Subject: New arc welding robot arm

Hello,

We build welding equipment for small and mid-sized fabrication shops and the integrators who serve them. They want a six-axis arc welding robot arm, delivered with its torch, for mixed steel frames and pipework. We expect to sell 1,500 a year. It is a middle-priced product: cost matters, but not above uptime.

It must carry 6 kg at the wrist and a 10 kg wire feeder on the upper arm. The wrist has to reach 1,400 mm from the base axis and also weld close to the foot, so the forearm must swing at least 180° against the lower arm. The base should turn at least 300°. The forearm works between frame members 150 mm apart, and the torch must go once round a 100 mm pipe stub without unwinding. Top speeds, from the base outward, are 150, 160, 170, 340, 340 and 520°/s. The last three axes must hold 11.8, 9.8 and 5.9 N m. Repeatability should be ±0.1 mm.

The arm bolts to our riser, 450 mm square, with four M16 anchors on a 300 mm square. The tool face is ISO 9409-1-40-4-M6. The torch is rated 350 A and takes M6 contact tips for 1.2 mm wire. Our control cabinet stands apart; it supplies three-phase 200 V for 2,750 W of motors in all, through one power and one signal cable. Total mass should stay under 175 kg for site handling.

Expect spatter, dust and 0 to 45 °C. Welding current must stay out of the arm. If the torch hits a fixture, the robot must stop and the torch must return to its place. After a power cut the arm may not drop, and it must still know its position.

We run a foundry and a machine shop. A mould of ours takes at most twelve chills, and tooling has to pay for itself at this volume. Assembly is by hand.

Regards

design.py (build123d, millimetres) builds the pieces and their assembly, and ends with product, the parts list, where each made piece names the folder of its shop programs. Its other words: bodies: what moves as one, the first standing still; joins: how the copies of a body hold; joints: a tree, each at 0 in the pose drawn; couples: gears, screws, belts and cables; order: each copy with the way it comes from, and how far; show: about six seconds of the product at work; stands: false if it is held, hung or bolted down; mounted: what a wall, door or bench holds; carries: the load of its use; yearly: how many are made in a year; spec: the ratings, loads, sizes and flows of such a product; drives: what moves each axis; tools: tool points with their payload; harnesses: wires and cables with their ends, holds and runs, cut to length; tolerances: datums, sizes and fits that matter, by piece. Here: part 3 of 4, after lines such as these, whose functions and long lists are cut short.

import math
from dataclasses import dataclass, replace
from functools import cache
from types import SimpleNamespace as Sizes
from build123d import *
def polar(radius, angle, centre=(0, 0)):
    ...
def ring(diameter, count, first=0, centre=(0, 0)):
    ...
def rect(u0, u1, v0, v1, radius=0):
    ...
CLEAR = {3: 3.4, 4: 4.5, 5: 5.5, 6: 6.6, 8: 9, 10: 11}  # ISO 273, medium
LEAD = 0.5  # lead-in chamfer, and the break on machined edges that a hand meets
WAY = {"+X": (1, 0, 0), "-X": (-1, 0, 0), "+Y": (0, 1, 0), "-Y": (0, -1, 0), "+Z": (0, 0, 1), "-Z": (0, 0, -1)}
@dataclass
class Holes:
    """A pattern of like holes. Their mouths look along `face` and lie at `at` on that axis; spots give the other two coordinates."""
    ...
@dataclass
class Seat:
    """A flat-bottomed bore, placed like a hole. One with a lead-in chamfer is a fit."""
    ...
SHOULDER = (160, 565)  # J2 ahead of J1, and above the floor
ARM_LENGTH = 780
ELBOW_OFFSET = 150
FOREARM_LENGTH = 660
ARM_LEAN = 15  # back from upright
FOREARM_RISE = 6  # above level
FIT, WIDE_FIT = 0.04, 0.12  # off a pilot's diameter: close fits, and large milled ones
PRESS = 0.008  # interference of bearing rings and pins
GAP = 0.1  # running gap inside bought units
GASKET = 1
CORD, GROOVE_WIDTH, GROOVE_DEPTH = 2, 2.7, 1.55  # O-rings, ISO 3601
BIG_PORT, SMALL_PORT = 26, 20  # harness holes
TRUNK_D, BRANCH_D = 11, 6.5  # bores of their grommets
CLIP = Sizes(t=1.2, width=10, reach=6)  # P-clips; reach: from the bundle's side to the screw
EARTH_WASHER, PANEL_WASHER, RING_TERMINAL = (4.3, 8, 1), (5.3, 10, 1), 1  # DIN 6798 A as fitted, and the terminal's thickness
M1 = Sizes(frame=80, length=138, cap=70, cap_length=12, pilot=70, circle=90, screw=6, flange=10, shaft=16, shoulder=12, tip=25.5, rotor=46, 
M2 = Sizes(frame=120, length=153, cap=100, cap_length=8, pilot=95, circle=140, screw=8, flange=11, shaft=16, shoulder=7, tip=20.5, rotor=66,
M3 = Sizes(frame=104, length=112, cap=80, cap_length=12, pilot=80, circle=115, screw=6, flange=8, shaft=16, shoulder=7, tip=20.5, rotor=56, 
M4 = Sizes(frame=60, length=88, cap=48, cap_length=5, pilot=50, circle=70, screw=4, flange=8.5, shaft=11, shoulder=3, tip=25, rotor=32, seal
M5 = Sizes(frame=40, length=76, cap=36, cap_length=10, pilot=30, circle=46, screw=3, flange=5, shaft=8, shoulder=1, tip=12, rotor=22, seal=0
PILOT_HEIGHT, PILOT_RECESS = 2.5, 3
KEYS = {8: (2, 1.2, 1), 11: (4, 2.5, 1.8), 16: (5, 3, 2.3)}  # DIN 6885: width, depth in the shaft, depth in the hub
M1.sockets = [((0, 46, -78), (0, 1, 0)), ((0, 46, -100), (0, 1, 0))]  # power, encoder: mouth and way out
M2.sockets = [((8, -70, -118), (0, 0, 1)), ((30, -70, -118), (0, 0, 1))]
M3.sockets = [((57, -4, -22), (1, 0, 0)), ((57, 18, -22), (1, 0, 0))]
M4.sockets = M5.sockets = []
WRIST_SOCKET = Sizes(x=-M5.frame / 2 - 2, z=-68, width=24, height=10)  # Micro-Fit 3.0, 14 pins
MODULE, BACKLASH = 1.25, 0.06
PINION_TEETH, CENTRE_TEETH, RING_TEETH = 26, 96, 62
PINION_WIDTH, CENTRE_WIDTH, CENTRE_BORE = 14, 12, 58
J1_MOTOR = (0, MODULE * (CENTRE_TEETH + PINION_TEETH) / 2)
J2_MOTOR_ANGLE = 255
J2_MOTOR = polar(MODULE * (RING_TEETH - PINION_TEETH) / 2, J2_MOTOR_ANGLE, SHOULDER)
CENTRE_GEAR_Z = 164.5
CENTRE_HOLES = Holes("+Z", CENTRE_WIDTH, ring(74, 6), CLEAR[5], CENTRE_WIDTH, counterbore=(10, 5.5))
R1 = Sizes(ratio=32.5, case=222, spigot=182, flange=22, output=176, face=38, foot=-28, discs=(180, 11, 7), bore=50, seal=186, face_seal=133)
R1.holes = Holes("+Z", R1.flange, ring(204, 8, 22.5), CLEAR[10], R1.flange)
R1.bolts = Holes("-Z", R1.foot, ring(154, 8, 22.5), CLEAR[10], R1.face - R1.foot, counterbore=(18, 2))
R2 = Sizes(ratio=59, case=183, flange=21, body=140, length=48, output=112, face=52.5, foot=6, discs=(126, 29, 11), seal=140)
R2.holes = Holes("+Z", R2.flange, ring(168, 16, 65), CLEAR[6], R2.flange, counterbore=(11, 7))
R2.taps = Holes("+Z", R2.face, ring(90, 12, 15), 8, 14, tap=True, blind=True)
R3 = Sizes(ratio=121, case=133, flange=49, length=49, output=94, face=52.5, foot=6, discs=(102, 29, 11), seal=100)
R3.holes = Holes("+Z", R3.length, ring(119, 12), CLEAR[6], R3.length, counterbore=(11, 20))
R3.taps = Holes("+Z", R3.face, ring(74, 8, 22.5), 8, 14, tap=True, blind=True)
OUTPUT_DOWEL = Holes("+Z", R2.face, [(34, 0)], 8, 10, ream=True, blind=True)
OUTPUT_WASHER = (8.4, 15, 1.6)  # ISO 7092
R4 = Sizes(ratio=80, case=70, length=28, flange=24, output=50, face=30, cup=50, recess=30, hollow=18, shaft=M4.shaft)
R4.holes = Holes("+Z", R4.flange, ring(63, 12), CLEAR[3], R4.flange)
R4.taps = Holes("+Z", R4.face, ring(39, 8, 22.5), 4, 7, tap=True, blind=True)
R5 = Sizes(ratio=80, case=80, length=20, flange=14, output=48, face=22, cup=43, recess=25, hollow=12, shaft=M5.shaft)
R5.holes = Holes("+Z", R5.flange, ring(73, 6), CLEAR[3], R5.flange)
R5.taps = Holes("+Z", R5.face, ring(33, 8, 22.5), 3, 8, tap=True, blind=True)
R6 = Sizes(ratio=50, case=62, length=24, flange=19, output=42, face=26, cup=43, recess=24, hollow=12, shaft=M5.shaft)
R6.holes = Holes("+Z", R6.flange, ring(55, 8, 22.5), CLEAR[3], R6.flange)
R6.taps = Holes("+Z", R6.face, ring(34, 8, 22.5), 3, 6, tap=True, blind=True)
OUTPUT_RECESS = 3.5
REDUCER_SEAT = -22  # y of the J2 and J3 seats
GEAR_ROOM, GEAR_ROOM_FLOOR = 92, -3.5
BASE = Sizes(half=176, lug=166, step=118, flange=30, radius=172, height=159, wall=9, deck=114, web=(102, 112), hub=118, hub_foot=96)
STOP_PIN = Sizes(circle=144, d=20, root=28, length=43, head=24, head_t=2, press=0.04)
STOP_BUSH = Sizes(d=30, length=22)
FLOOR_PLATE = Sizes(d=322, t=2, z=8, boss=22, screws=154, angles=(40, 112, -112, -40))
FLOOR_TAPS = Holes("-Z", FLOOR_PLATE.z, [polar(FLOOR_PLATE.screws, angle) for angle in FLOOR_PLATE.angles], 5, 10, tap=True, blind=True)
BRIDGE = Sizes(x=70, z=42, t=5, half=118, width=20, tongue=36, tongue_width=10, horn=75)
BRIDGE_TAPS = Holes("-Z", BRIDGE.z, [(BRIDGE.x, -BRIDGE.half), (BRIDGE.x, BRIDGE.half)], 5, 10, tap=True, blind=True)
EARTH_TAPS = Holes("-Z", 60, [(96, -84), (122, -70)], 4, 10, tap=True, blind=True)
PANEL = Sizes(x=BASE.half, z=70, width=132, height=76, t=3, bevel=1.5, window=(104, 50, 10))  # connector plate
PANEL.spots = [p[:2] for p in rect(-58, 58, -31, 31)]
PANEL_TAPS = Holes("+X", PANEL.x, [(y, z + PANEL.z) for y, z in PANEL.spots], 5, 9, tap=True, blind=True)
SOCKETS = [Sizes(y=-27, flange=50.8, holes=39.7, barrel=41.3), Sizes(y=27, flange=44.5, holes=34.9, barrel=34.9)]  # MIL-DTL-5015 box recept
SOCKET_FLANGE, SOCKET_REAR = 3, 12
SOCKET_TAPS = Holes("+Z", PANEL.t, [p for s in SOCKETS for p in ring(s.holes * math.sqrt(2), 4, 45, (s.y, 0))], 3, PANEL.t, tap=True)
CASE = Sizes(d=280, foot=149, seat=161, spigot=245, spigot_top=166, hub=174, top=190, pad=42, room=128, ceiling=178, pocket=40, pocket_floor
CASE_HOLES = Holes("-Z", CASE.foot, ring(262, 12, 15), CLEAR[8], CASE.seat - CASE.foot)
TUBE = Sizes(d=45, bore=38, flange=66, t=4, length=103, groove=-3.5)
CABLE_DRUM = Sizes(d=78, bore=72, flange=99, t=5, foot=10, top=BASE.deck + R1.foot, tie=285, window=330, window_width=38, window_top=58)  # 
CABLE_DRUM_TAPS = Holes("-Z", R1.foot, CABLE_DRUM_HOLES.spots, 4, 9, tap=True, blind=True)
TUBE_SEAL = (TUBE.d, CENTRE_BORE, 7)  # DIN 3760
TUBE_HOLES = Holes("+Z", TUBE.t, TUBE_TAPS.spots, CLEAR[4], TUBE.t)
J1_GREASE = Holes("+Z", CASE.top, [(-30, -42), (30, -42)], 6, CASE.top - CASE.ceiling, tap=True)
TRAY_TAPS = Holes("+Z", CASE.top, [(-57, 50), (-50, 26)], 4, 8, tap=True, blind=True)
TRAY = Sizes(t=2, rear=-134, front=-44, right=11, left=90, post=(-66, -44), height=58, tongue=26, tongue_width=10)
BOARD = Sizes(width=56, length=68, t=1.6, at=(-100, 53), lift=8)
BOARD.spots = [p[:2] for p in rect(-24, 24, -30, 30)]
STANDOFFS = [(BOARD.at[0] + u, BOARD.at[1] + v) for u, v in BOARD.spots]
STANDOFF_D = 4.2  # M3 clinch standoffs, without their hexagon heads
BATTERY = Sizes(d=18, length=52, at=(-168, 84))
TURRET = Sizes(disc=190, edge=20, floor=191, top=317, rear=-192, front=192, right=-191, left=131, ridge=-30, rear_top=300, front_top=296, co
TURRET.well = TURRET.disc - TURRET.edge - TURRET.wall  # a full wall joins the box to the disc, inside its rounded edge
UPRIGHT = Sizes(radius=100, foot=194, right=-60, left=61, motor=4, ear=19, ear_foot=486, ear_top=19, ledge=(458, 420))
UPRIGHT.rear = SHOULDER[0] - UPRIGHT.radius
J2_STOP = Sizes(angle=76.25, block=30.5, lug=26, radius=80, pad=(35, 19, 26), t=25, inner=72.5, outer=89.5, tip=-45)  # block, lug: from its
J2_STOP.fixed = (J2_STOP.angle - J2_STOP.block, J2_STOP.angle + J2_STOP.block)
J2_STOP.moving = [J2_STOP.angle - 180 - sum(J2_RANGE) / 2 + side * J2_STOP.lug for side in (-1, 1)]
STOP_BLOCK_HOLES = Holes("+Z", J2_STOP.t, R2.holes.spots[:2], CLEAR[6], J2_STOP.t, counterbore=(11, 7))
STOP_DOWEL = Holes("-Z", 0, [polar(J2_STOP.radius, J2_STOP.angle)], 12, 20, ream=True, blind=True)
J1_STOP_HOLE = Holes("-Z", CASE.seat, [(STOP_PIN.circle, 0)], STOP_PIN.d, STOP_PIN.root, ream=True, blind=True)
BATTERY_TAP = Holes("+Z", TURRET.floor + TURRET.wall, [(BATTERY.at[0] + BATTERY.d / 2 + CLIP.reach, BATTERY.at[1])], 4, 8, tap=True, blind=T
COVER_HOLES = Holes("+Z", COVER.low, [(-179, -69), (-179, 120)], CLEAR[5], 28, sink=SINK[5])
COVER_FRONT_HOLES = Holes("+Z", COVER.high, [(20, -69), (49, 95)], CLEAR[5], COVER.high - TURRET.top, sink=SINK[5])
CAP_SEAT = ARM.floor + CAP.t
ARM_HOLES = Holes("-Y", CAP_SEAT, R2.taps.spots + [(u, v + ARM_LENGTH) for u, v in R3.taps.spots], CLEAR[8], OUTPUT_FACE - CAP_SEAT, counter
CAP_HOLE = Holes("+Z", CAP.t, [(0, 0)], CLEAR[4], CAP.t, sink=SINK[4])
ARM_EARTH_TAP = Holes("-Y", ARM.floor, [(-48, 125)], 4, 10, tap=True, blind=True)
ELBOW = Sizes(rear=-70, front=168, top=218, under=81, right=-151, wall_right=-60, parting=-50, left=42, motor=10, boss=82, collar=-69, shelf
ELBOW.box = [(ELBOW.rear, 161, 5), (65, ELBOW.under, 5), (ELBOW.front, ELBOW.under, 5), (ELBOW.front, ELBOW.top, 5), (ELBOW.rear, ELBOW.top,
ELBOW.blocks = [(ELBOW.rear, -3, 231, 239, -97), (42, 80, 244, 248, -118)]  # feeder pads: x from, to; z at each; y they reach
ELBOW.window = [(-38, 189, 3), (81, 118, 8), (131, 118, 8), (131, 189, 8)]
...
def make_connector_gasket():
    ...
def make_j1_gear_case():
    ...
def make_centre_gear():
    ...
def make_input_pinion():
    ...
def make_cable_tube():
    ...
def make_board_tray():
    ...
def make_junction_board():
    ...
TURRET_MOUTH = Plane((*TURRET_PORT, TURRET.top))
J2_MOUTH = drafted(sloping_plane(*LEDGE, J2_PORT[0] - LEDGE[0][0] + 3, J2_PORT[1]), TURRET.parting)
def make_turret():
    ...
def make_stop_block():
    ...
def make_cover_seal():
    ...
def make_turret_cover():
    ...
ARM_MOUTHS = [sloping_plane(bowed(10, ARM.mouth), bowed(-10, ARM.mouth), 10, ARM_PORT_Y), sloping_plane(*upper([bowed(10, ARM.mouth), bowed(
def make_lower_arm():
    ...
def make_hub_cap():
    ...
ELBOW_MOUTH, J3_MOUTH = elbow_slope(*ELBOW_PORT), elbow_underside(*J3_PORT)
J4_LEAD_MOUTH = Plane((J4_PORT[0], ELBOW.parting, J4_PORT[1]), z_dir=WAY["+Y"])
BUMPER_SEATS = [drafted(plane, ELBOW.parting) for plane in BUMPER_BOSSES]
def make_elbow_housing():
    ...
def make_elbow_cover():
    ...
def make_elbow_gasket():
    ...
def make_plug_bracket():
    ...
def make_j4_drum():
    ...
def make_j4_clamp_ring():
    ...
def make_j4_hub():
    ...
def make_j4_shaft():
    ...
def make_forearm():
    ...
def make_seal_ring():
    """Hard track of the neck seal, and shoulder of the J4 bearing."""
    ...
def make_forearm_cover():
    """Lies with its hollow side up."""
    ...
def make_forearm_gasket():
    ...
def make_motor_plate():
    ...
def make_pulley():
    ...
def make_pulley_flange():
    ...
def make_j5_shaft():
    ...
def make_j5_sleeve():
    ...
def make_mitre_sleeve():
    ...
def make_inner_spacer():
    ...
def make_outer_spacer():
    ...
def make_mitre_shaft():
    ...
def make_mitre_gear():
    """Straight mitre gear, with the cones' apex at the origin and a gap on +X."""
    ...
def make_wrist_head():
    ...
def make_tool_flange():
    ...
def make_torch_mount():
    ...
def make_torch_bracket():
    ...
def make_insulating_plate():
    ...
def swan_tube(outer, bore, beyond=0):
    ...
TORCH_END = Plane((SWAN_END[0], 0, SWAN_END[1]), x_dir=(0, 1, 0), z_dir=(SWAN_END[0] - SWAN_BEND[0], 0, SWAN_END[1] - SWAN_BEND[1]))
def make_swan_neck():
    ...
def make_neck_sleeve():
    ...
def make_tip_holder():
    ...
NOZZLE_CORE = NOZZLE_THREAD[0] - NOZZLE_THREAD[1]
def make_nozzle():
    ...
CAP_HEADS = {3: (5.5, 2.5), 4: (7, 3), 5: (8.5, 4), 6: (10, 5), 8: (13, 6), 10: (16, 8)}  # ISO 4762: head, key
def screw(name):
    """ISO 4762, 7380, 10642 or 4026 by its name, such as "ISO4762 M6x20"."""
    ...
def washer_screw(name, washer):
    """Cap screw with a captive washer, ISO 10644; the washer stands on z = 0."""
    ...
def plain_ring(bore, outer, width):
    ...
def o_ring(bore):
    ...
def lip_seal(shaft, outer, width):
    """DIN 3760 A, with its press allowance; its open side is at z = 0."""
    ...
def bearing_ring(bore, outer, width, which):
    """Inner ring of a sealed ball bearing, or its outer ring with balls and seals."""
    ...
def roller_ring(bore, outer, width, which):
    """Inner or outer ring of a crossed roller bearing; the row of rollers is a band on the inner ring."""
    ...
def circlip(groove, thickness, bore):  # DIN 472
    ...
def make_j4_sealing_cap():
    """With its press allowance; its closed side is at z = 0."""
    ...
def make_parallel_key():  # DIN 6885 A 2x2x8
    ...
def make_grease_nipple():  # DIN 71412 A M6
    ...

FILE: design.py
@cache
def grommet(hole, bore):
    """Split strain-relief grommet with a barb; its collar stands on z = 0."""
    r, inner = hole / 2, bore / 2
    with BuildPart() as part:
        turned([(inner, -8), (inner + 3, -13), (r - 1, -13), (r + 1.2, -10.5), (r + 0.5, -10.5), (r + 0.5, 0), (r + 2, 0), (r + 2, 2, 1), (inner, 2, 1)])
    return part.part


def make_bumper():
    """Urethane buffer on a steel plate with a threaded stud."""
    r = BUMPER_TAP.d / 2
    with BuildPart() as part:
        turned([(0, -BUMPER.stud), (r, -BUMPER.stud), (r, 0), (BUMPER.d / 2, 0), (BUMPER.d / 2, BUMPER.height, 1), (0, BUMPER.height)])
    return part.part


def make_stop_pad():
    length, width, t = J2_STOP.pad
    return plate(outline(rect(-width / 2, width / 2, -length / 2, length / 2, 1)), t)


def dowel(d, length):  # ISO 8734
    with BuildPart() as part:
        round_body(steps((d + PRESS, 0, length)))
    return part.part


def make_clamp_collar():
    with BuildPart() as part:
        tube(COLLAR.d, J4_HUB.neck, 0, COLLAR.width)
        prism(outline(rect(0, COLLAR.d, -COLLAR.slit / 2, COLLAR.slit / 2)), level, 0, COLLAR.width, mode=CUT)
        drill(COLLAR_HOLE, COLLAR_TAP)
    return part.part


def make_belt(side):
    span, r = FOREARM_LENGTH - WRIST_MOTOR_X[side], PULLEY.d / 2
    return plate(wrapped([(0, 0, r + BELT.t), (-span, 0, r + BELT.t)]), BELT.width, wrapped([(0, 0, r), (-span, 0, r)]))


def panel_socket(s):
    with BuildPart() as part:
        add(plate(outline(rect(-s.flange / 2, s.flange / 2, -s.flange / 2, s.flange / 2, 4)), SOCKET_FLANGE, discs(3.7, ring(s.holes * math.sqrt(2), 4, 45))))
        round_body(steps((s.barrel, -SOCKET_REAR, 18)))
        tube(s.barrel - 4, 0, 8, 18, CUT)
    return part.part


def make_insulating_bush():
    with BuildPart() as part:
        tube(BUSH.d, BUSH.bore, -BUSH.length, 0)
        tube(BUSH.flange, BUSH.bore, 0, BUSH.t)
    return part.part


def make_battery():
    with BuildPart() as part:
        round_body(steps((BATTERY.d, -BATTERY.length / 2, BATTERY.length / 2), lead=1))
    return part.part


def p_clip(d):
    half, centre, eye = CLIP.width / 2, [(0, d / 2 + CLIP.t)], d / 2 + CLIP.reach
    with BuildPart() as part:
        prism(discs(d + 2 * CLIP.t, centre), side_view, -half, half)
        prism(outline(rect(0, eye + half, 0, 2 * CLIP.t)), side_view, -half, half)
        prism(discs(d, centre), side_view, -half, half, mode=CUT)
        prism(discs(CLEAR[4], [(eye, 0)]), level, 0, 2 * CLIP.t, mode=CUT)
    return part.part


# ================================================================ servo motors
def motor_holes(m):
    return Holes("-Z", -m.flange, ring(m.circle, 4, 45), CLEAR[m.screw], m.flange)


def motor_rooms(m):
    """Along the motor: where its rotor and its brake lie."""
    return (-0.62 * m.length, -0.18 * m.length), (-0.96 * m.length, -0.72 * m.length)


def servo_frame(m):
    half, corner = m.frame / 2, m.circle / 2 / math.sqrt(2) - CAP_HEADS[m.screw][0] / 2 - 1
    rotor, brake = motor_rooms(m)
    with BuildPart() as part:
        if m is M3:
            quarter = [(half, 29, 3), (corner - 0.5, corner - 0.5, 9), (29, half, 3)]
        else:
            corner -= 2 * (m is M2)
            quarter = [(half, corner, half / 18), (corner, corner, half / 7), (corner, half, half / 18)]
        corners = []
        for _ in range(4):
            corners += quarter
            quarter = [(-v, u, r) for u, v, r in quarter]
        prism(outline(corners), level, -m.length, -m.flange)
        prism(outline(rect(-half, half, -half, half, half / 8)), level, -m.flange, 0)
        round_body(steps((m.pilot - FIT, -1, PILOT_HEIGHT)))
        for mouth, out in m.sockets:  # M12 sockets
            plane = Plane(mouth, z_dir=out)
            turned(rect(0, 7, -8, 0), plane)
            if out[2]:
                prism(outline(rect(mouth[0] - 10, mouth[0] + 10, mouth[1] - 9, 1 - half, 3)), level, mouth[2] - 18, mouth[2] - 5)
        if m is M5:
            s = WRIST_SOCKET
            prism(outline(rect(-s.width / 2, s.width / 2, s.z - s.height / 2, s.z + s.height / 2, 1)), end_view, -half, s.x)
        drill(motor_holes(m))
        turned([(0, -m.length), (m.shaft / 2 + 1.5 + GAP, -m.length), (m.shaft / 2 + 1.5 + GAP, PILOT_HEIGHT), (0, PILOT_HEIGHT)], mode=CUT)
        tube(m.shaft + 7, 0, 0.5, PILOT_HEIGHT, CUT)
        tube(m.rotor + 1, 0, rotor[0] - GAP, rotor[1] + GAP, CUT)
        tube(0.75 * m.frame, 0, *brake, CUT)
        if m.seal:
            face_groove(m.seal, 0, -1)
    return part.part


def servo_rotor(m):
    (z0, z1), _ = motor_rooms(m)
    width, depth, _ = KEYS[m.shaft]
    with BuildPart() as part:
        round_body(steps((m.shaft + 3, 0.5 - m.length, z0), (m.rotor, z0, z1), (m.shaft + 3, z1, m.shoulder), (m.shaft, m.shoulder, m.tip), lead=0.3))
        prism(outline(rect(0, m.shaft / 2 - depth + width, -width / 2, width / 2)), level, m.shoulder + 1.5, m.tip - 1)
        drill(shaft_tap(m))
    return part.part


def shaft_tap(m):
    d = {8: 3, 11: 4, 16: 6}[m.shaft]
    return Holes("+Z", m.tip, [(0, 0)], d, 2 * d, tap=True, blind=True)


def servo_brake(m):
    with BuildPart() as part:
        tube(0.75 * m.frame, m.shaft + 4, *motor_rooms(m)[1])
    return part.part


def servo_encoder(m):
    with BuildPart() as part:
        turned([(0, -m.length), (m.cap / 2, -m.length), (m.cap / 2, -m.length - m.cap_length, 3), (0, -m.length - m.cap_length)])
    return part.part


# ================================================================ reducers
def cycloid_band(r, gap=0):
    """Outside of a cycloidal reducer's carrier, with its two discs running in the case."""
    middle, disc = r.discs[1], r.discs[2]
    marks = [r.foot, middle - 1 - disc - gap, middle - 1 + gap, middle + 1 - gap, middle + 1 + disc + gap, r.face]
    hub = r.output - (WIDE_FIT if r is R1 else FIT)
    sizes = [hub, r.discs[0], hub, r.discs[0], hub]
    return steps(*[(d + 2 * gap, a, b) for d, a, b in zip(sizes, marks, marks[1:])], lead=0)


def eccentric_shaft(d, z0, z1, gap=0):
    """Outside of the input shaft, with the collar of its eccentric bearings."""
    middle = (z0 + z1) / 2
    return steps((d + 2 * gap, z0, middle - 10 - gap), (d + 12 + 2 * gap, middle - 10 - gap, middle + 10 + gap), (d + 2 * gap, middle + 10 + gap, z1 + gap), lead=0)


def make_j1_reducer_case():
    with BuildPart() as part:
        round_body(steps((R1.spigot - WIDE_FIT, R1.foot + 4, 0), (R1.case, 0, R1.flange), (R1.spigot + 2, R1.flange, R1.face - 6)))
        round_body(cycloid_band(R1, GAP), mode=CUT)
        face_groove(R1.seal, 0, 1)
        drill(R1.holes)
    return part.part


def make_j1_reducer_carrier():
    with BuildPart() as part:
        round_body(cycloid_band(R1))
        round_body(eccentric_shaft(R1.bore + 20, R1.foot, R1.face, GAP), mode=CUT)
        face_groove(R1.face_seal, R1.face, -1)
        drill(R1.bolts, CABLE_DRUM_TAPS)
    return part.part


J1_INPUT_TAPS = Holes("+Z", CENTRE_GEAR_Z - BASE.deck, CENTRE_HOLES.spots, 5, 10, tap=True)


def make_j1_reducer_input():
    top = J1_INPUT_TAPS.at
    with BuildPart() as part:
        round_body(eccentric_shaft(R1.bore + 20, R1.foot, R1.face))
        round_body(steps((R1.bore + 20, R1.face - 1, R1.face + 1), (86, R1.face + 1, top), (CENTRE_BORE - FIT, top, top + 4)))
        tube(R1.bore, 0, R1.foot, top + 4, CUT)
        drill(J1_INPUT_TAPS)
    return part.part


def cycloid_case(r):
    with BuildPart() as part:
        round_body(steps((r.case - (WIDE_FIT if r is R2 else FIT), 0, r.flange)))
        if r is R2:
            tube(r.body, 0, r.flange, r.length)
            drill(replace(STOP_DOWEL, depth=r.flange, blind=False))
        round_body(cycloid_band(r, GAP), mode=CUT)
        tube(GEAR_ROOM, 0, 0, 7, CUT)
        tube(r.output + 2 * GAP, 0, 5, 7, CUT)
        face_groove(r.seal, 0, 1)
        drill(r.holes)
    return part.part


def cycloid_carrier(r):
    with BuildPart() as part:
        round_body(cycloid_band(r))
        chamfer(part.edges().group_by(Axis.Z)[-1], LEAD)
        round_body(eccentric_shaft(36, 5, 45, GAP), mode=CUT)
        drill(r.taps, OUTPUT_DOWEL)
    return part.part


def make_j2_reducer_input():
    """Eccentric shaft with the internal gear in which the pinion runs."""
    top = REDUCER_SEAT - GEAR_ROOM_FLOOR + 1.5
    with BuildPart() as part:
        round_body(eccentric_shaft(36, 5, 45))
        tube(GEAR_ROOM - 3, 0, top, 5)
        tube(GEAR_ROOM - 10, 0, top + 12, 1, CUT)
        prism(inner_teeth(MODULE, RING_TEETH), level, top, top + 12, mode=CUT)
    return part.part


def make_j3_reducer_input():
    """Eccentric shaft with the toothed socket that takes the pinion; its backlash lets the motor lie 0.1 off centre."""
    top = REDUCER_SEAT - ELBOW.motor + M3.shoulder + 1
    with BuildPart() as part:
        round_body(eccentric_shaft(36, 5, 45))
        tube(J3_SHAFT_HOLE - 4, 0, top, 5)
        prism(inner_teeth(MODULE, PINION_TEETH, 0.15), level, top, top + 20, mode=CUT)
    return part.part


def flexspline(r, gap=0):
    """Outside of a strain wave unit's cup and output flange, with its crossed rollers as a ridge."""
    row = (r.face + r.flange) / 2 - 6
    return [(r.cup / 2 + gap, 1 - gap), (r.cup / 2 + gap, row - 3), (r.output / 2 + gap, row - 2.5), (r.output / 2 + 2 + gap, row), (r.output / 2 + gap, row + 2.5), (r.output / 2 + gap, r.face)]


def wave_case(r):
    with BuildPart() as part:
        round_body(steps((r.case - FIT, 0, r.flange), (r.output + 6, r.flange, r.length)))
        round_body(flexspline(r, GAP), mode=CUT)
        tube(r.cup - 1, 0, 0, 1, CUT)
        drill(r.holes)
    return part.part


def wave_output(r):
    with BuildPart() as part:
        round_body(flexspline(r))
        tube(r.cup - 2, 0, 0, 10, CUT)
        tube(r.cup - 10, 0, 0, r.face - 12, CUT)
        tube(r.cup - 1, 0, 4 - GAP, 6 + GAP, CUT)
        bore_out(Seat("+Z", r.face, (0, 0), r.recess, OUTPUT_RECESS, 0.3))
        if r.hollow:
            tube(r.hollow, 0, 0, r.face, CUT)
        drill(r.taps)
    return part.part


def wave_generator(r, *hub):
    """hub: its (diameter, from, to) stages, which an end screw clamps against the shaft's shoulder."""
    foot, top = hub[0][1], max(hub[-1][2], GENERATOR_FRONT)
    with BuildPart() as part:
        d = r.cup - 2 - 2 * GAP
        round_body(steps((d, GENERATOR_BACK, 4), (d + 1, 4, 6), (d, 6, GENERATOR_FRONT), lead=0))
        round_body(steps(*hub, lead=0))
        if r is R6:
            tube(r.hollow, 0, PULLEY.top + J6_SEAT, top, CUT)
        tube(r.shaft, 0, foot, top, CUT)
        keyway(r.shaft, foot, top)
    return part.part


J4_HUB_FOOT, J4_HUB_TOP = (J4_MOTOR_X - J4_SEAT_X + z for z in (M4.shoulder, M4.tip + 0.5))
J5_HUB_TOP, J6_HUB_FOOT = J5_SHAFT.pilot - J5_SEAT, J6_SEAT + PULLEY.foot
R4.hub = [(20, J4_HUB_FOOT, J4_HUB_TOP)]
R5.hub = [(11.5, GENERATOR_BACK, J5_HUB_TOP - 0.3), (9.2, J5_HUB_TOP - 0.3, J5_HUB_TOP)]
R6.hub = [(PULLEY.hub, J6_HUB_FOOT, J6_HUB_FOOT + 3), (18, J6_HUB_FOOT + 3, 2)]


# ================================================================ shock sensor and torch consumables, on the torch's axis
def sensor_section():
    r = SENSOR.body / 2
    with BuildSketch() as sketch:
        Circle(r)
        add(discs(18, [(0, r + 2), (0, -r - 2)]), mode=CUT)
        fillet(sketch.vertices().filter_by(lambda v: abs(v.Y) > r / 2 and abs(v.X) > 1), 3)
    return sketch.sketch


SENSOR_FOOT = BRACKET.front + INSULATOR.t - SENSOR.x
SENSOR_TAPS = Holes("-X", SENSOR_FOOT, BRACKET_HOLES.spots, 5, 10, tap=True, blind=True)
NECK_GROOVE, NECK_SLIT = SENSOR.foot + 20, SENSOR.foot + 16
NECK_SCREW_HOLE = Holes("+Y", SENSOR.holder / 2, [(-13.5, SENSOR.foot + 8)], CLEAR[6], SENSOR.holder / 2, counterbore=(10.5, 13))
NECK_SCREW_TAP = Holes("+Y", -BRACKET.slit / 2, NECK_SCREW_HOLE.spots, 6, 16, tap=True)


def make_shock_sensor():
    s, half, top = SENSOR, BRACKET.half, SENSOR.top - SENSOR.cap
    with BuildPart() as part:
        prism(sensor_section(), level, s.boot_top, top)
        prism(discs(5, [polar(s.body / 2, side * a) for a in (20, 38, 56, 122, 140) for side in (-1, 1)]), level, s.boot_top, top, mode=CUT)
        prism(outline([(SENSOR_FOOT, INSULATOR.foot), (-20, INSULATOR.foot), (-20, top), (-34, top), (SENSOR_FOOT + 4, INSULATOR.top), (SENSOR_FOOT, INSULATOR.top)]), side_view, -half, half)
        for side in (-1, 1):
            for z0, z1 in ((-198, -178), (-174, -163)):
                prism(outline(rect(SENSOR_FOOT + 3, -32, z0, z1, 2)), side_view, side * half, side * (half - 7), mode=CUT)
        round_body(steps((s.body, s.boot_foot + 32, s.boot_top - 3), (s.body + 4, s.boot_top - 3, s.boot_top), lead=0))
        tube(24, 0, s.boot_foot, top - 20, CUT)
        tube(14, 0, s.boot_foot, top, CUT)
        drill(SENSOR_TAPS)
    return part.part


def make_sensor_cap():
    with BuildPart() as part:
        prism(sensor_section(), level, SENSOR.top - SENSOR.cap, SENSOR.top)
        tube(14, 0, SENSOR.top - SENSOR.cap, SENSOR.top, CUT)
        prism(discs(4, [(13, -9)]), level, SENSOR.top - 2, SENSOR.top, mode=CUT)  # socket of the trip switch
    return part.part


def make_sensor_socket():
    """Takes the torch cable: current, gas and wire."""
    with BuildPart() as part:
        tube(14, 7, SENSOR.top - SENSOR.cap - 20, SENSOR.top + 1)
    return part.part


def make_sensor_boot():
    s = SENSOR
    top, waist = s.boot_top - 3, s.boot_foot + 32
    with BuildPart() as part:
        turned([(s.body / 2, top), (29.5, top, 1), (30.5, waist, 1), (28, waist - 2), (29, waist - 7), (27.5, waist - 9), (28.5, waist - 11), (28, s.boot_foot, 3),
                (s.holder / 2, s.boot_foot), (s.holder / 2, s.boot_foot + 3), (25, s.boot_foot + 3), (s.body / 2, waist)])
    return part.part


def make_sensor_shaft():
    """Its slit end clamps the neck all round, and passes the welding current into it."""
    s, floor = SENSOR, SENSOR.foot + SENSOR.socket + 0.3
    with BuildPart() as part:
        round_body(steps((s.holder, s.foot, s.boot_foot + 20), (24, s.boot_foot + 20, s.top - s.cap - 20), lead=1),
                   steps((SWAN.d + FIT, s.foot, floor), (7, floor, s.top - s.cap - 20), inside=True))
        tube(SWAN.d + 2 * GROOVE_DEPTH, 0, NECK_GROOVE - GROOVE_WIDTH / 2, NECK_GROOVE + GROOVE_WIDTH / 2, CUT)
        prism(outline(rect(-s.holder, 0, -BRACKET.slit / 2, BRACKET.slit / 2)), level, s.foot, NECK_SLIT, mode=CUT)
        prism(outline(rect(-s.holder, 0, -s.holder, s.holder)), level, NECK_SLIT - 1, NECK_SLIT, mode=CUT)
        prism(discs(NECK_KEY, [(0, s.foot + s.socket - SWAN.notch + NECK_KEY / math.sqrt(2))]), end_view, SWAN.d / 2 - SWAN.wall, SWAN.d / 2 + 1)
        drill(NECK_SCREW_HOLE, NECK_SCREW_TAP)
    return part.part


INSULATOR_END = NOZZLE.start + NOZZLE.thread - 2


def make_nozzle_insulator():
    with BuildPart() as part:
        round_body(steps((NOZZLE.d, TIP_HOLDER.t + 1, NOZZLE.start), (NOZZLE_THREAD[0], NOZZLE.start, INSULATOR_END), lead=0.3), steps((NOZZLE.core, TIP_HOLDER.t + 1, INSULATOR_END), lead=0))
    return part.part


def make_insulator_core():
    """Its skirt covers the tip holder's collar and laps over the neck sleeve."""
    t = TIP_HOLDER.t
    with BuildPart() as part:
        round_body(steps((NOZZLE.skirt, -1, t + 1), (NOZZLE.core, t + 1, INSULATOR_END), lead=0.3), steps((SWAN.sleeve + 0.2, -1, t), (TORCH_THREAD[0], t, INSULATOR_END), lead=0))
    return part.part


def make_gas_diffuser():
    end = NOZZLE.start + NOZZLE.step - 0.2
    with BuildPart() as part:
        round_body(steps((NOZZLE_CORE - 0.3, INSULATOR_END, end), lead=0), steps((TIP_HOLDER.stem + 0.2, INSULATOR_END, INSULATOR_END + 3), (NOZZLE.bore + 0.4, INSULATOR_END + 3, end), lead=0))
    return part.part


def make_contact_tip():  # M6, for 1.2 mm wire
    z = TIP_HOLDER.length
    with BuildPart() as part:
        turned([(0.7, z - 7), (3, z - 7), (3, z), (4, z), (4, WIRE_TIP - 10), (2.5, WIRE_TIP), (0.7, WIRE_TIP)])
    return part.part

def make_wire_liner():
    """Its flatted nipple lies under the sensor shaft's shoulder and lets the gas by."""
    with BuildPart() as part:
        tube(10, 2, -4, 0)
        prism(outline(rect(-5, 5, -2.1, 2.1)), level, -4, 0, mode=Mode.INTERSECT)
        add(swan_tube(3.8, 1.6, TIP_HOLDER.length - 7))
    return part.part


# ================================================================ where the pieces lie
RIGHT, LEFT, DOWN, AHEAD = Rot(90, 0, 0), Rot(-90, 0, 0), Rot(180, 0, 0), Plane.YZ.location  # the way a piece's +Z then points
AT_ARM = Pos(SHOULDER[0], 0, SHOULDER[1]) * Rot(0, -ARM_LEAN, 0)
AT_ELBOW = AT_ARM * Pos(0, 0, ARM_LENGTH) * Rot(0, ARM_LEAN - FOREARM_RISE, 0)
AT_FOREARM = AT_ELBOW * Pos(0, 0, ELBOW_OFFSET)
AT_WRIST = AT_FOREARM * Pos(FOREARM_LENGTH, 0, 0)
AT_PANEL = Pos(PANEL.x + GASKET, 0, PANEL.z) * AHEAD
AT_SOCKETS = [AT_PANEL * Pos(s.y, 0, PANEL.t) for s in SOCKETS]
AT_BRIDGE = Pos(BRIDGE.x, 0, BRIDGE.z - BRIDGE.t)
AT_CASE_TOP = Pos(0, 0, CASE.top)
AT_BOARD = AT_CASE_TOP * Pos(*BOARD.at, BOARD.lift)
AT_BATTERY = Pos(*BATTERY.at, TURRET.floor + TURRET.wall)
AT_J1 = Pos(0, 0, BASE.deck)
AT_J2 = Pos(SHOULDER[0], REDUCER_SEAT, SHOULDER[1]) * RIGHT
AT_J3 = AT_ELBOW * Pos(0, REDUCER_SEAT, 0) * RIGHT
AT_DRUM = AT_FOREARM * AHEAD
AT_J4 = AT_DRUM * Pos(0, 0, J4_SEAT_X)
AT_J5 = AT_WRIST * LEFT * Pos(0, 0, J5_SEAT)
AT_J6 = AT_WRIST * Pos(0, 0, J6_SEAT) * DOWN
AT_M1 = AT_CASE_TOP * Pos(*J1_MOTOR, 0) * DOWN
AT_M2 = Pos(J2_MOTOR[0], UPRIGHT.motor, J2_MOTOR[1]) * RIGHT
AT_M3 = AT_ELBOW * Pos(0, ELBOW.motor, 0) * RIGHT
AT_M4 = AT_DRUM * Pos(0, 0, J4_MOTOR_X)
IN_MESH = Rot(0, 0, J2_MOTOR_ANGLE)
AT_PINIONS = [AT_M1 * Pos(0, 0, M1.shoulder), AT_M2 * IN_MESH * Pos(0, 0, M2.shoulder), AT_M3 * Pos(0, 0, M3.shoulder)]
AT_DRIVERS = [AT_FOREARM * Pos(WRIST_MOTOR_X[1], 0, 0) * LEFT, AT_FOREARM * Pos(WRIST_MOTOR_X[-1], 0, 0) * RIGHT * Rot(0, 0, 180)]
AT_WRIST_MOTORS = [place * Pos(0, 0, FOREARM.floor) for place in AT_DRIVERS]
AT_J5_INPUT, AT_CROSS, AT_DROP = AT_WRIST * LEFT, AT_WRIST * RIGHT, AT_WRIST * DOWN
AT_MITRES = [AT_CROSS, AT_DROP * Rot(0, 0, 180 / MITRE.teeth)]
AT_PULLEYS = [AT_DRIVERS[0], AT_J5_INPUT, AT_DRIVERS[1], AT_CROSS]
AT_SMALL_BEARINGS = [AT_J5_INPUT * Pos(0, 0, OUTER_BEARING)] + [place * Pos(0, 0, z) for place in (AT_CROSS, AT_DROP) for z in (INNER_BEARING, OUTER_BEARING)]
AT_HEAD_BEARING = AT_CROSS * Pos(0, 0, HEAD.half - HEAD_BEARING_DEPTH)
AT_CAPS = [AT_ARM * Pos(0, CAP_SEAT, z) * RIGHT for z in (0, ARM_LENGTH)]
AT_J1_STOP = J1_STOP_HOLE.seats()[0]
AT_STOP_BLOCK = AT_J2 * Pos(0, 0, R2.flange)
AT_PADS = [AT_STOP_BLOCK * Rot(0, 0, angle) * Pos(J2_STOP.radius, 0, 0) for angle in J2_STOP.fixed]
AT_CARRIERS = [AT_ARM * Pos(0, REDUCER_SEAT, z) * RIGHT for z in (0, ARM_LENGTH)]
AT_COLLAR = AT_J4 * Pos(0, 0, R4.face + J4_HUB.length - COLLAR.width)
AT_GENERATOR_WASHERS = [AT_DROP * Pos(0, 0, PULLEY.top), AT_J5 * Pos(0, 0, GENERATOR_BACK) * DOWN]
AT_GREASE = [*J1_GREASE.seats(), *(p.location for p in J2_GREASE_PORTS), *(AT_ELBOW * p.location for p in J3_GREASE_PORTS)]
AT_BIG_PORTS = [TURRET_MOUTH.location, *(AT_ARM * p.location for p in ARM_MOUTHS), AT_ELBOW * ELBOW_MOUTH.location]
AT_SMALL_PORTS = [J2_MOUTH.location, AT_ELBOW * J3_MOUTH.location, AT_ELBOW * J4_LEAD_MOUTH.location]
AT_FLANGE = AT_J6 * Pos(0, 0, R6.face)
AT_MOUNT = AT_FLANGE * Pos(0, 0, TOOL_FLANGE.t)
AT_SENSOR = AT_WRIST * Pos(SENSOR.x, 0, 0)
AT_SWAN = AT_SENSOR * Pos(0, 0, SENSOR.foot + SENSOR.socket)
AT_TIP = AT_SWAN * TORCH_END.location
AT_HARNESS_CLIPS = [AT_ELBOW * Pos(mouth) * RIGHT * Rot(0, 0, turn) * Pos(-BRANCH_D / 2 - CLIP.reach, 0, 0) for mouth, turn in zip(ELBOW_CLIP_TAPS.mouths(), (-90, 90))]
AT_PLUG_BRACKET = AT_ELBOW * Pos(PLUGS.x, ELBOW.wall_right, 0) * RIGHT


def on(holes, *places, lift=0):
    return [place * spot for place in places or [Location()] for spot in holes.seats(lift)]


AT_PLATE_WASHERS = [p for side in (1, -1) for p in on(PLATE_TAPS[side], AT_FOREARM, lift=MOTOR_PLATE.t)]
AT_EARTH_WASHERS = on(EARTH_TAPS) + on(ARM_EARTH_TAP, AT_ARM)
AT_OUTPUT_SCREWS = on(ARM_HOLES, AT_ARM)
SCREWS = {
    "J1 case screw": ("ISO4762 M10x40", on(R1.holes, AT_J1)),
    "J1 carrier screw": ("ISO4762 M10x80", on(R1.bolts, AT_J1)),
    "Centre gear screw": ("ISO4762 M5x16", on(CENTRE_HOLES, Pos(0, 0, CENTRE_GEAR_Z))),
    "Gear case screw": ("ISO4762 M8x25", on(CASE_HOLES)),
    "Tube screw": ("ISO4762 M4x10", on(TUBE_HOLES, AT_CASE_TOP)),
    "Tray screw with thread lock": ("ISO4762 M4x8", on(TRAY_TAPS, lift=TRAY.t)),
    "Board screw": ("ISO7380 M3x6", [AT_BOARD * Pos(*spot, BOARD.t) for spot in BOARD.spots]),
    "Battery clip screw": ("ISO4762 M4x8", [Pos(*BATTERY_TAP.spots[0], TURRET.floor + TURRET.wall + 2 * CLIP.t)]),
    "Harness clip screw": ("ISO4762 M4x8", on(ELBOW_CLIP_TAPS, AT_ELBOW, lift=2 * CLIP.t)),
    "Plug bracket screw": ("ISO7380 M4x6", on(PLUG_BRACKET_TAPS, AT_ELBOW, lift=PLUGS.t)),
    "Floor screw": ("ISO4762 M5x10", on(FLOOR_TAPS, lift=FLOOR_PLATE.t)),
    "Bridge screw": ("ISO4762 M5x12", on(BRIDGE_TAPS, lift=BRIDGE.t)),
    "Earth screw": ("ISO4762 M4x10", [place * Pos(0, 0, EARTH_WASHER[2] + RING_TERMINAL) for place in AT_EARTH_WASHERS]),
    "Cable drum screw": ("ISO4762 M4x12", on(CABLE_DRUM_TAPS, AT_J1, lift=CABLE_DRUM.t)),
    "Connector plate screw": ("ISO4762 M5x12", on(PANEL_TAPS, lift=GASKET + PANEL.t + PANEL_WASHER[2])),
    "Socket screw": ("ISO4762 M3x6", on(SOCKET_TAPS, AT_PANEL, lift=SOCKET_FLANGE)),
    "Stop screw": ("ISO4762 M6x50", on(STOP_BLOCK_HOLES, AT_STOP_BLOCK)),
    "Pinion screw with thread lock": ("ISO7380 M6x12", [place * Pos(0, 0, PINION_WIDTH + 1.6) for place in AT_PINIONS]),
    "J1 motor screw with thread sealant": ("ISO4762 M6x20", on(motor_holes(M1), AT_M1)),
    "Rear cover screw": ("ISO10642 M5x35", on(COVER_HOLES)),
    "Front cover screw": ("ISO10642 M5x50", on(COVER_FRONT_HOLES)),
    "J2 case screw": ("ISO4762 M6x25", on(R2.holes, AT_J2)[len(STOP_BLOCK_HOLES.spots):]),
    "J2 motor screw": ("ISO4762 M8x25", on(motor_holes(M2), AT_M2)),
    "Cap screw": ("ISO10642 M4x10", on(CAP_HOLE, *AT_CAPS)),
    "J3 case screw": ("ISO4762 M6x40", on(R3.holes, AT_J3)),
    "J3 motor screw": ("ISO4762 M6x20", on(motor_holes(M3), AT_M3)),
    "Elbow cover screw": ("ISO4762 M4x12", on(ELBOW_LID_HOLES, AT_ELBOW * Pos(0, ELBOW.right - GASKET, 0) * RIGHT)),
    "J4 motor screw": ("ISO4762 M4x16", on(motor_holes(M4), AT_M4)),
    "J4 case screw": ("ISO4762 M3x30", on(R4.holes, AT_J4)),
    "J4 hub screw": ("ISO4762 M4x12", on(J4_HUB_HOLES, AT_J4 * Pos(0, 0, R4.face))),
    "Spline screw with thread lock": ("ISO4762 M6x20", on(COLLAR_HOLE, AT_COLLAR)),
    "J4 generator screw with thread lock": ("ISO7380 M4x8", [AT_J4 * Pos(0, 0, J4_HUB_TOP + J4_WASHER[2])]),
    "J4 shaft screw": ("ISO4762 M5x16", on(J4_SHAFT_HOLES, AT_DRUM)),
    "Clamp ring screw": ("ISO4762 M3x25", on(CLAMP_HOLES, AT_DRUM)),
    "Drum screw": ("ISO4762 M5x70", on(DRUM_HOLES, AT_DRUM)),
    "Wrist motor screw": ("ISO4762 M3x8", on(motor_holes(M5), *AT_WRIST_MOTORS)),
    "Motor plate screw": ("ISO4762 M4x10", [place * Pos(0, 0, PLATE_WASHER[2]) for place in AT_PLATE_WASHERS]),
    "Forearm cover screw": ("ISO7380 M4x12", [p for side in (1, -1) for p in on(LID_TAPS[side], AT_FOREARM, lift=GASKET + LID.t)]),
    "Shaft end screw with thread lock": ("ISO7380 M3x6", [place * Pos(0, 0, PULLEY.top + PULLEY.washer) for place in AT_PULLEYS]
                                         + [place * Pos(0, 0, SMALL_WASHER[2]) for place in AT_GENERATOR_WASHERS]),
    "J5 case screw": ("ISO4762 M3x20", on(R5.holes, AT_J5)),
    "J5 output screw": ("ISO10642 M3x16", on(J5_SLEEVE_HOLES, AT_J5_INPUT)),
    "Sleeve screw": ("ISO10642 M3x8", on(SLEEVE_HOLES, AT_CROSS, AT_DROP)),
    "J6 case screw": ("ISO4762 M3x25", on(R6.holes, AT_J6)),
    "Flange screw": ("ISO4762 M3x12", on(FLANGE_HOLES, AT_FLANGE)),
    "Mount screw": ("ISO10642 M6x16", on(MOUNT_HOLES, AT_MOUNT)),
    "Pinch screw": ("ISO4762 M5x20", on(PINCH_HOLE, AT_WRIST)),
    "Sensor screw with thread lock": ("ISO7380 M5x20", on(BRACKET_HOLES, AT_WRIST, lift=BUSH.t)),
    "Neck screw": ("ISO4762 M6x20", on(NECK_SCREW_HOLE, AT_SENSOR)),
    "Grease plug with thread sealant": ("ISO4026 M6x6", [place * Pos(0, 0, -1) for place in AT_GREASE[1:]]),
}


def fitted(name):
    standard, places = SCREWS[name]
    return [place * screw(standard) for place in places]


def copies(piece, places):
    return [place * piece for place in places]


if __name__ == "__main__":
    assembly = Compound(children=[
        Location() * make_base(),  # Base-1
        Pos(0, 0, FLOOR_PLATE.z - FLOOR_PLATE.t) * make_floor_plate(),  # Floor plate-1
        AT_BRIDGE * make_cable_bridge(),  # Cable bridge-1
        Location() * make_cable_drum(),  # Cable drum-1
        *copies(plain_ring(*EARTH_WASHER), AT_EARTH_WASHERS),  # Earth washer
        *copies(plain_ring(*PANEL_WASHER), on(PANEL_TAPS, lift=GASKET + PANEL.t)),  # Connector plate washer
        AT_PANEL * Pos(0, 0, -GASKET) * make_connector_gasket(),  # Connector gasket-1
        AT_PANEL * make_connector_plate(),  # Connector plate-1
        AT_SOCKETS[0] * panel_socket(SOCKETS[0]),  # Power socket-1
        AT_SOCKETS[1] * panel_socket(SOCKETS[1]),  # Signal socket-1
        AT_J1 * Pos(0, 0, GROOVE_DEPTH / 2) * o_ring(R1.seal),  # J1 case O-ring-1
        AT_J1 * make_j1_reducer_case(),  # J1 reducer case-1
        AT_J1 * make_j1_reducer_carrier(),  # J1 reducer carrier-1
        AT_J1 * make_j1_reducer_input(),  # J1 eccentric shaft-1
        AT_J1 * Pos(0, 0, R1.face - GROOVE_DEPTH / 2) * o_ring(R1.face_seal),  # J1 carrier O-ring-1
        Pos(0, 0, CENTRE_GEAR_Z) * make_centre_gear(),  # Centre gear-1
        Pos(0, 0, CENTRE_GEAR_Z + CENTRE_WIDTH) * DOWN * lip_seal(*TUBE_SEAL),  # Tube seal-1
        Location() * make_j1_gear_case(),  # J1 gear case-1
        AT_CASE_TOP * make_cable_tube(),  # Cable tube-1
        AT_CASE_TOP * Pos(0, 0, TUBE.groove) * o_ring(41.5),  # Tube O-ring-1
        AT_M1 * servo_frame(M1),  # J1 stator-1
        AT_M1 * servo_rotor(M1),  # J1 rotor-1
        AT_M1 * servo_brake(M1),  # J1 brake-1
        AT_M1 * servo_encoder(M1),  # J1 encoder-1
        AT_M1 * Pos(0, 0, -GROOVE_DEPTH / 2) * o_ring(M1.seal),  # J1 motor O-ring-1
        *copies(make_input_pinion(), AT_PINIONS),  # Input pinion
        *[place * Pos(0, 0, PINION_WIDTH) * plain_ring(6.4, 18, 1.6) for place in AT_PINIONS],  # Pinion washer
        AT_CASE_TOP * make_board_tray(),  # Board tray-1
        *[AT_CASE_TOP * Pos(*spot, 0) * plain_ring(3, STANDOFF_D + FIT, BOARD.lift) for spot in STANDOFFS],  # Standoff
        AT_BOARD * make_junction_board(),  # Junction board-1
        AT_BATTERY * Pos(0, 0, BATTERY.d / 2 + 1.2) * RIGHT * make_battery(),  # Encoder battery-1
        AT_BATTERY * p_clip(BATTERY.d),  # Battery clip-1
        *copies(p_clip(BRANCH_D), AT_HARNESS_CLIPS),  # Harness clip
        AT_PLUG_BRACKET * make_plug_bracket(),  # Plug bracket-1
        Location() * make_turret(),  # Turret-1
        Location() * make_turret_cover(),  # Turret cover-1
        Location() * make_cover_seal(),  # Cover seal-1
        AT_J1_STOP * make_stop_pin(),  # Stop pin-1
        AT_J1_STOP * Pos(0, 0, STOP_PIN.length - STOP_BUSH.length) * plain_ring(STOP_PIN.d - 0.3, STOP_BUSH.d, STOP_BUSH.length),  # Stop buffer-1
        AT_STOP_BLOCK * make_stop_block(),  # Stop block-1
        AT_STOP_BLOCK * STOP_DOWEL.seats(-STOP_DOWEL.depth)[0] * dowel(STOP_DOWEL.d, 40),  # Stop dowel-1
        *copies(make_stop_pad(), AT_PADS),  # Stop pad
        AT_J2 * Pos(0, 0, GROOVE_DEPTH / 2) * o_ring(R2.seal),  # J2 case O-ring-1
        AT_J2 * cycloid_case(R2),  # J2 reducer case-1
        AT_CARRIERS[0] * cycloid_carrier(R2),  # J2 reducer carrier-1
        AT_J2 * IN_MESH * make_j2_reducer_input(),  # J2 eccentric shaft-1
        AT_M2 * servo_frame(M2),  # J2 stator-1
        AT_M2 * IN_MESH * servo_rotor(M2),  # J2 rotor-1
        AT_M2 * servo_brake(M2),  # J2 brake-1
        AT_M2 * servo_encoder(M2),  # J2 encoder-1
        AT_M2 * Pos(0, 0, -GROOVE_DEPTH / 2) * o_ring(M2.seal),  # J2 motor O-ring-1
        AT_ARM * make_lower_arm(),  # Lower arm-1
        *copies(dowel(OUTPUT_DOWEL.d, 20), on(OUTPUT_DOWEL, *AT_CARRIERS, lift=-OUTPUT_DOWEL.depth)),  # Output dowel
        *copies(make_hub_cap(), AT_CAPS),  # Hub cap
        AT_ELBOW * make_elbow_housing(),  # Elbow housing-1
        AT_J3 * Pos(0, 0, GROOVE_DEPTH / 2) * o_ring(R3.seal),  # J3 case O-ring-1
        AT_J3 * cycloid_case(R3),  # J3 reducer case-1
        AT_CARRIERS[1] * cycloid_carrier(R3),  # J3 reducer carrier-1
        AT_J3 * make_j3_reducer_input(),  # J3 eccentric shaft-1
        AT_M3 * servo_frame(M3),  # J3 stator-1
        AT_M3 * servo_rotor(M3),  # J3 rotor-1
        AT_M3 * servo_brake(M3),  # J3 brake-1
        AT_M3 * servo_encoder(M3),  # J3 encoder-1
        AT_M3 * Pos(0, 0, -GROOVE_DEPTH / 2) * o_ring(M3.seal),  # J3 motor O-ring-1
        AT_ELBOW * Pos(0, ELBOW.right, 0) * RIGHT * make_elbow_gasket(),  # Elbow gasket-1
        AT_ELBOW * Pos(0, ELBOW.right - GASKET, 0) * RIGHT * make_elbow_cover(),  # Elbow cover-1
        AT_ELBOW * BUMPER_SEATS[0].location * make_bumper(),  # Fold buffer-1
        AT_ELBOW * BUMPER_SEATS[1].location * make_bumper(),  # Back buffer-1
        AT_GREASE[0] * make_grease_nipple(),  # Grease nipple-1
        *copies(grommet(BIG_PORT, TRUNK_D), AT_BIG_PORTS),  # Trunk grommet
        *copies(grommet(SMALL_PORT, BRANCH_D), AT_SMALL_PORTS),  # Branch grommet
        AT_M4 * servo_frame(M4),  # J4 stator-1
        AT_M4 * servo_rotor(M4),  # J4 rotor-1
        AT_M4 * servo_brake(M4),  # J4 brake-1
        AT_M4 * servo_encoder(M4),  # J4 encoder-1
        AT_M4 * Pos(0, 0, -GROOVE_DEPTH / 2) * o_ring(M4.seal),  # J4 motor O-ring-1
        AT_J4 * wave_case(R4),  # J4 circular spline-1
        AT_J4 * wave_output(R4),  # J4 flexspline-1
        AT_J4 * wave_generator(R4, *R4.hub),  # J4 wave generator-1
        AT_J4 * Pos(0, 0, J4_HUB_TOP) * plain_ring(*J4_WASHER),  # J4 generator washer-1
        AT_J4 * Pos(0, 0, R4.face - OUTPUT_RECESS) * make_j4_sealing_cap(),  # J4 sealing cap-1
        AT_J4 * Pos(0, 0, R4.face) * make_j4_hub(),  # J4 hub-1
        AT_COLLAR * make_clamp_collar(),  # Clamp collar-1
        AT_DRUM * make_j4_shaft(),  # J4 shaft-1
        AT_DRUM * make_j4_drum(),  # J4 drum-1
        AT_DRUM * Pos(0, 0, CROSS_ROLLER.x - CLAMP_RING.t) * make_j4_clamp_ring(),  # J4 clamp ring-1
        AT_DRUM * Pos(0, 0, CROSS_ROLLER.x) * roller_ring(CROSS_ROLLER.bore, CROSS_ROLLER.d, CROSS_ROLLER.width, "inner"),  # J4 bearing inner ring-1
        AT_DRUM * Pos(0, 0, CROSS_ROLLER.x) * roller_ring(CROSS_ROLLER.bore, CROSS_ROLLER.d, CROSS_ROLLER.width, "outer"),  # J4 bearing outer ring-1
        AT_DRUM * Pos(0, 0, DRUM.front - NECK_SEAL[2]) * lip_seal(*NECK_SEAL),  # Neck seal-1
        AT_FOREARM * make_forearm(),  # Forearm-1
        AT_DRUM * make_seal_ring(),  # Seal ring-1
        *copies(make_forearm_gasket(), [AT_FOREARM * way * Pos(0, 0, FOREARM.seat) for way in (LEFT, RIGHT)]),  # Forearm gasket
        *copies(make_forearm_cover(), [AT_FOREARM * way * Pos(0, 0, -FOREARM.seat - GASKET - LID.t) for way in (RIGHT, LEFT)]),  # Forearm cover
        *copies(servo_frame(M5), AT_WRIST_MOTORS),  # Wrist stator
        *copies(servo_rotor(M5), AT_WRIST_MOTORS),  # Wrist rotor
        *copies(servo_brake(M5), AT_WRIST_MOTORS),  # Wrist brake

        *copies(servo_encoder(M5), AT_WRIST_MOTORS),  # Wrist encoder
        *copies(make_motor_plate(), AT_WRIST_MOTORS),  # Motor plate
        *copies(plain_ring(*PLATE_WASHER), AT_PLATE_WASHERS),  # Motor plate washer
        *copies(make_pulley(), AT_PULLEYS),  # Pulley
        *copies(make_pulley_flange(), [place * Pos(0, 0, PULLEY.top) for place in AT_PULLEYS]),  # Pulley flange
        AT_J5_INPUT * Pos(0, 0, PULLEY.face + 0.5) * make_belt(1),  # J5 belt-1
        AT_CROSS * Pos(0, 0, PULLEY.face + 0.5) * make_belt(-1),  # J6 belt-1
        AT_J5_INPUT * make_j5_shaft(),  # J5 shaft-1
        AT_J5_INPUT * make_j5_sleeve(),  # J5 sleeve-1
        AT_J5_INPUT * Pos(0, 0, J5_SHAFT.pilot) * bearing_ring(*PILOT_BEARING, "inner"),  # Pilot bearing inner ring-1
        AT_J5_INPUT * Pos(0, 0, J5_SHAFT.pilot) * bearing_ring(*PILOT_BEARING, "outer"),  # Pilot bearing outer ring-1
        *copies(make_mitre_sleeve(), [AT_CROSS, AT_DROP]),  # Mitre sleeve
        *copies(make_mitre_gear(), AT_MITRES),  # Mitre gear
        *copies(make_mitre_shaft(), AT_MITRES),  # Mitre shaft
        *copies(plain_ring(1.2, MITRE.pin + FIT, MITRE.hub), on(MITRE_PIN_HOLE, *AT_MITRES, lift=-MITRE.hub)),  # Mitre pin
        *copies(plain_ring(M5.shaft + 0.1, MITRE.hub, MITRE.shim), [place * Pos(0, 0, INNER_BEARING - MITRE.shim) for place in AT_MITRES]),  # Mitre shim
        *copies(make_inner_spacer(), AT_MITRES),  # Inner spacer
        *copies(make_outer_spacer(), AT_MITRES),  # Outer spacer
        *copies(bearing_ring(*SMALL_BEARING, "inner"), AT_SMALL_BEARINGS),  # Shaft bearing inner ring
        *copies(bearing_ring(*SMALL_BEARING, "outer"), AT_SMALL_BEARINGS),  # Shaft bearing outer ring
        *copies(circlip(*SLEEVE.clip, SLEEVE.lip), AT_SMALL_BEARINGS[:1] + [place * Pos(0, 0, PULLEY.foot + SLEEVE.clip[1]) for place in (AT_CROSS, AT_DROP)]),  # Circlip
        *copies(make_parallel_key(), [AT_J5_INPUT * Pos(0, 0, GENERATOR_KEY)] + [place * Pos(0, 0, PULLEY_KEY) for place in (AT_J5_INPUT, *AT_MITRES)]),  # Parallel key
        AT_WRIST * make_wrist_head(),  # Wrist head-1
        AT_HEAD_BEARING * bearing_ring(*HEAD_BEARING, "inner"),  # Head bearing inner ring-1
        AT_HEAD_BEARING * bearing_ring(*HEAD_BEARING, "outer"),  # Head bearing outer ring-1
        AT_HEAD_BEARING * Pos(0, 0, HEAD_BEARING[2] + HEAD_CLIP.t) * circlip(HEAD_CLIP.groove, HEAD_CLIP.t, HEAD_CLIP.bore),  # Head circlip-1
        AT_J5 * wave_case(R5),  # J5 circular spline-1
        AT_J5 * wave_output(R5),  # J5 flexspline-1
        AT_J5 * wave_generator(R5, *R5.hub),  # J5 wave generator-1
        AT_J6 * wave_case(R6),  # J6 circular spline-1
        AT_J6 * wave_output(R6),  # J6 flexspline-1
        AT_J6 * Rot(0, 0, 180 / MITRE.teeth) * wave_generator(R6, *R6.hub),  # J6 wave generator-1
        *copies(plain_ring(*SMALL_WASHER), AT_GENERATOR_WASHERS),  # Generator washer
        AT_FLANGE * make_tool_flange(),  # Tool flange-1
        AT_DROP * Pos(0, 0, -HEAD.foot - FLANGE_SEAL[2]) * lip_seal(*FLANGE_SEAL),  # Flange seal-1
        AT_MOUNT * Pos(*FLANGE_DOWEL.spots[0], -FLANGE_DOWEL.depth) * plain_ring(0, FLANGE_DOWEL.d + PRESS, 20),  # Flange dowel-1
        AT_MOUNT * make_torch_mount(),  # Torch mount-1
        AT_WRIST * make_torch_bracket(),  # Torch bracket-1
        AT_WRIST * Pos(BRACKET.front, 0, 0) * AHEAD * make_insulating_plate(),  # Insulating plate-1
        *copies(make_insulating_bush(), on(BRACKET_HOLES, AT_WRIST)),  # Insulating bush
        AT_SENSOR * make_shock_sensor(),  # Shock sensor-1
        AT_SENSOR * make_sensor_cap(),  # Sensor cap-1
        AT_SENSOR * make_sensor_socket(),  # Sensor socket-1
        AT_SENSOR * make_sensor_boot(),  # Sensor boot-1
        AT_SENSOR * make_sensor_shaft(),  # Sensor shaft-1
        AT_SENSOR * Pos(0, 0, NECK_GROOVE) * o_ring(SWAN.d),  # Neck O-ring-1
        AT_SWAN * make_swan_neck(),  # Swan neck-1
        AT_SWAN * make_neck_sleeve(),  # Neck sleeve-1
        AT_SWAN * make_wire_liner(),  # Wire liner-1
        AT_TIP * make_tip_holder(),  # Tip holder-1
        AT_TIP * make_nozzle_insulator(),  # Nozzle insulator-1
        AT_TIP * make_insulator_core(),  # Insulator core-1
        AT_TIP * make_gas_diffuser(),  # Gas diffuser-1
        AT_TIP * make_contact_tip(),  # Contact tip-1
        AT_TIP * Pos(0, 0, NOZZLE.start) * make_nozzle(),  # Nozzle-1
        *fitted("J1 case screw"),  # J1 case screw
        *fitted("J1 carrier screw"),  # J1 carrier screw
        *fitted("Centre gear screw"),  # Centre gear screw
        *fitted("Gear case screw"),  # Gear case screw
        *fitted("Tube screw"),  # Tube screw
        *fitted("Tray screw with thread lock"),  # Tray screw with thread lock
        *fitted("Board screw"),  # Board screw
        *fitted("Battery clip screw"),  # Battery clip screw
        *fitted("Harness clip screw"),  # Harness clip screw
        *fitted("Plug bracket screw"),  # Plug bracket screw
        *fitted("Floor screw"),  # Floor screw
        *fitted("Bridge screw"),  # Bridge screw
        *fitted("Earth screw"),  # Earth screw
        *fitted("Cable drum screw"),  # Cable drum screw
        *fitted("Connector plate screw"),  # Connector plate screw
        *fitted("Socket screw"),  # Socket screw
        *fitted("Stop screw"),  # Stop screw
        *fitted("Pinion screw with thread lock"),  # Pinion screw with thread lock
        *fitted("J1 motor screw with thread sealant"),  # J1 motor screw with thread sealant
        *fitted("Rear cover screw"),  # Rear cover screw
        *fitted("Front cover screw"),  # Front cover screw
        *fitted("J2 case screw"),  # J2 case screw
        *fitted("J2 motor screw"),  # J2 motor screw
        *copies(washer_screw("ISO4762 M8x20", OUTPUT_WASHER), AT_OUTPUT_SCREWS[:len(R2.taps.spots)]),  # J2 output screw
        *copies(washer_screw("ISO4762 M8x20", OUTPUT_WASHER), AT_OUTPUT_SCREWS[len(R2.taps.spots):]),  # J3 output screw
        *fitted("Cap screw"),  # Cap screw
        *fitted("J3 case screw"),  # J3 case screw
        *fitted("J3 motor screw"),  # J3 motor screw
        *fitted("Elbow cover screw"),  # Elbow cover screw
        *fitted("J4 motor screw"),  # J4 motor screw
        *fitted("J4 case screw"),  # J4 case screw
        *fitted("J4 generator screw with thread lock"),  # J4 generator screw with thread lock
        *fitted("J4 hub screw"),  # J4 hub screw
        *fitted("Spline screw with thread lock"),  # Spline screw with thread lock
        *fitted("J4 shaft screw"),  # J4 shaft screw
        *fitted("Clamp ring screw"),  # Clamp ring screw
        *fitted("Drum screw"),  # Drum screw
        *fitted("Wrist motor screw"),  # Wrist motor screw
        *fitted("Motor plate screw"),  # Motor plate screw
        *fitted("Forearm cover screw"),  # Forearm cover screw
        *fitted("Shaft end screw with thread lock"),  # Shaft end screw with thread lock
        *fitted("J5 case screw"),  # J5 case screw
        *fitted("J5 output screw"),  # J5 output screw
        *fitted("Sleeve screw"),  # Sleeve screw
        *fitted("J6 case screw"),  # J6 case screw
        *fitted("Flange screw"),  # Flange screw
        *fitted("Mount screw"),  # Mount screw
        *fitted("Pinch screw"),  # Pinch screw
        *fitted("Sensor screw with thread lock"),  # Sensor screw with thread lock
        *fitted("Neck screw"),  # Neck screw
        *fitted("Grease plug with thread sealant"),  # Grease plug with thread sealant
    ])


def spot(place, point=(0, 0, 0)):
    """A point of that frame, in the product's."""
    return [round(v, 3) for v in (place * Pos(*point)).position]


def heading(place, way=(0, 0, 1)):
    return [round(v, 6) for v in (place * Pos(*way)).position - place.position]


ABOVE, BELOW, FRONT, LEFT_SIDE, RIGHT_SIDE = (list(WAY[k]) for k in ("+Z", "-Z", "+X", "+Y", "-Y"))
FORE, AFT, UNDER = (heading(AT_FOREARM, WAY[k]) for k in ("+X", "-X", "-Z"))


# ================================================================ wiring
# The controller stands in a cabinet of its own, with the breaker, the fuses of the 24 V and 5 V rails, the six amplifiers, the brake relays
# and the two-channel stop circuit that cuts them.
#   Motors, 200 V three-phase, from the amplifiers through the Power socket: J1 4.4 A, J2 5.7 A, J3 3.5 A, J4 1.2 A, J5 and J6 0.9 A; three times that for seconds.
#   Brakes, 24 V, 0.3 to 0.8 A each, from the brake relays through the Power socket; they close when the stop circuit drops.
#   Encoders, 5 V, 0.6 A in all, and their six RS-485 pairs: Signal socket, X1 of the Junction board, then X2 (J1 to J3) or X3 (J4 to J6).
#   Encoder backup, 3.6 V, under 1 mA, from the Encoder battery through X4.
#   Earth: from the Power socket to a screw in the base and to each motor's frame, which bonds turret, elbow and forearm; a wire from the base bonds
#   the lower arm, and serrated washers the connector plate.
#   Screens: each drain wire has a pin of its own in every plug; the board joins them, and two contacts of the Signal socket take them to earth in the cabinet.
#   J1 is crossed by a greased flat coil over the Floor plate, which winds onto the Cable drum like a clock spring; nothing twists in the Cable tube.
#   Welding current, gas, wire and the shock sensor's switch come with the feeder's torch cable, which belongs to the welding set.
AXES = range(1, 7)
MOTOR_AMPS = dict(zip(AXES, (4.4, 5.7, 3.5, 1.2, 0.9, 0.9)))
BRAKE_AMPS = dict(zip(AXES, (0.45, 0.8, 0.45, 0.35, 0.3, 0.3)))
MOTOR_CORES = {"U": "red", "V": "white", "W": "black", "PE": "green-yellow", "BK+": "brown", "BK-": "blue"}
ENCODER_CORES = ("red", "black", "blue", "violet", "orange", "grey")


def encoder_nets(*axes):
    return [net for k in axes for net in ("+5V", "GND", f"SD{k}+", f"SD{k}-", "VBAT", "GND", "SCREEN")]


def controller_nets(*groups):
    return [net for axes in groups for net in ("+5V", "GND", *(f"SD{k}{pole}" for k in axes for pole in "+-"), "SCREEN")]


BOARD_PINS = {"X1": controller_nets((1, 2, 3), (4, 5, 6)), "X2": encoder_nets(1, 2, 3), "X3": encoder_nets(4, 5, 6), "X4": ["CELL", "GND"]}
ENCODER_PINS, CONTROLLER_PINS = len(encoder_nets(1)), len(BOARD_PINS["X1"]) // 2
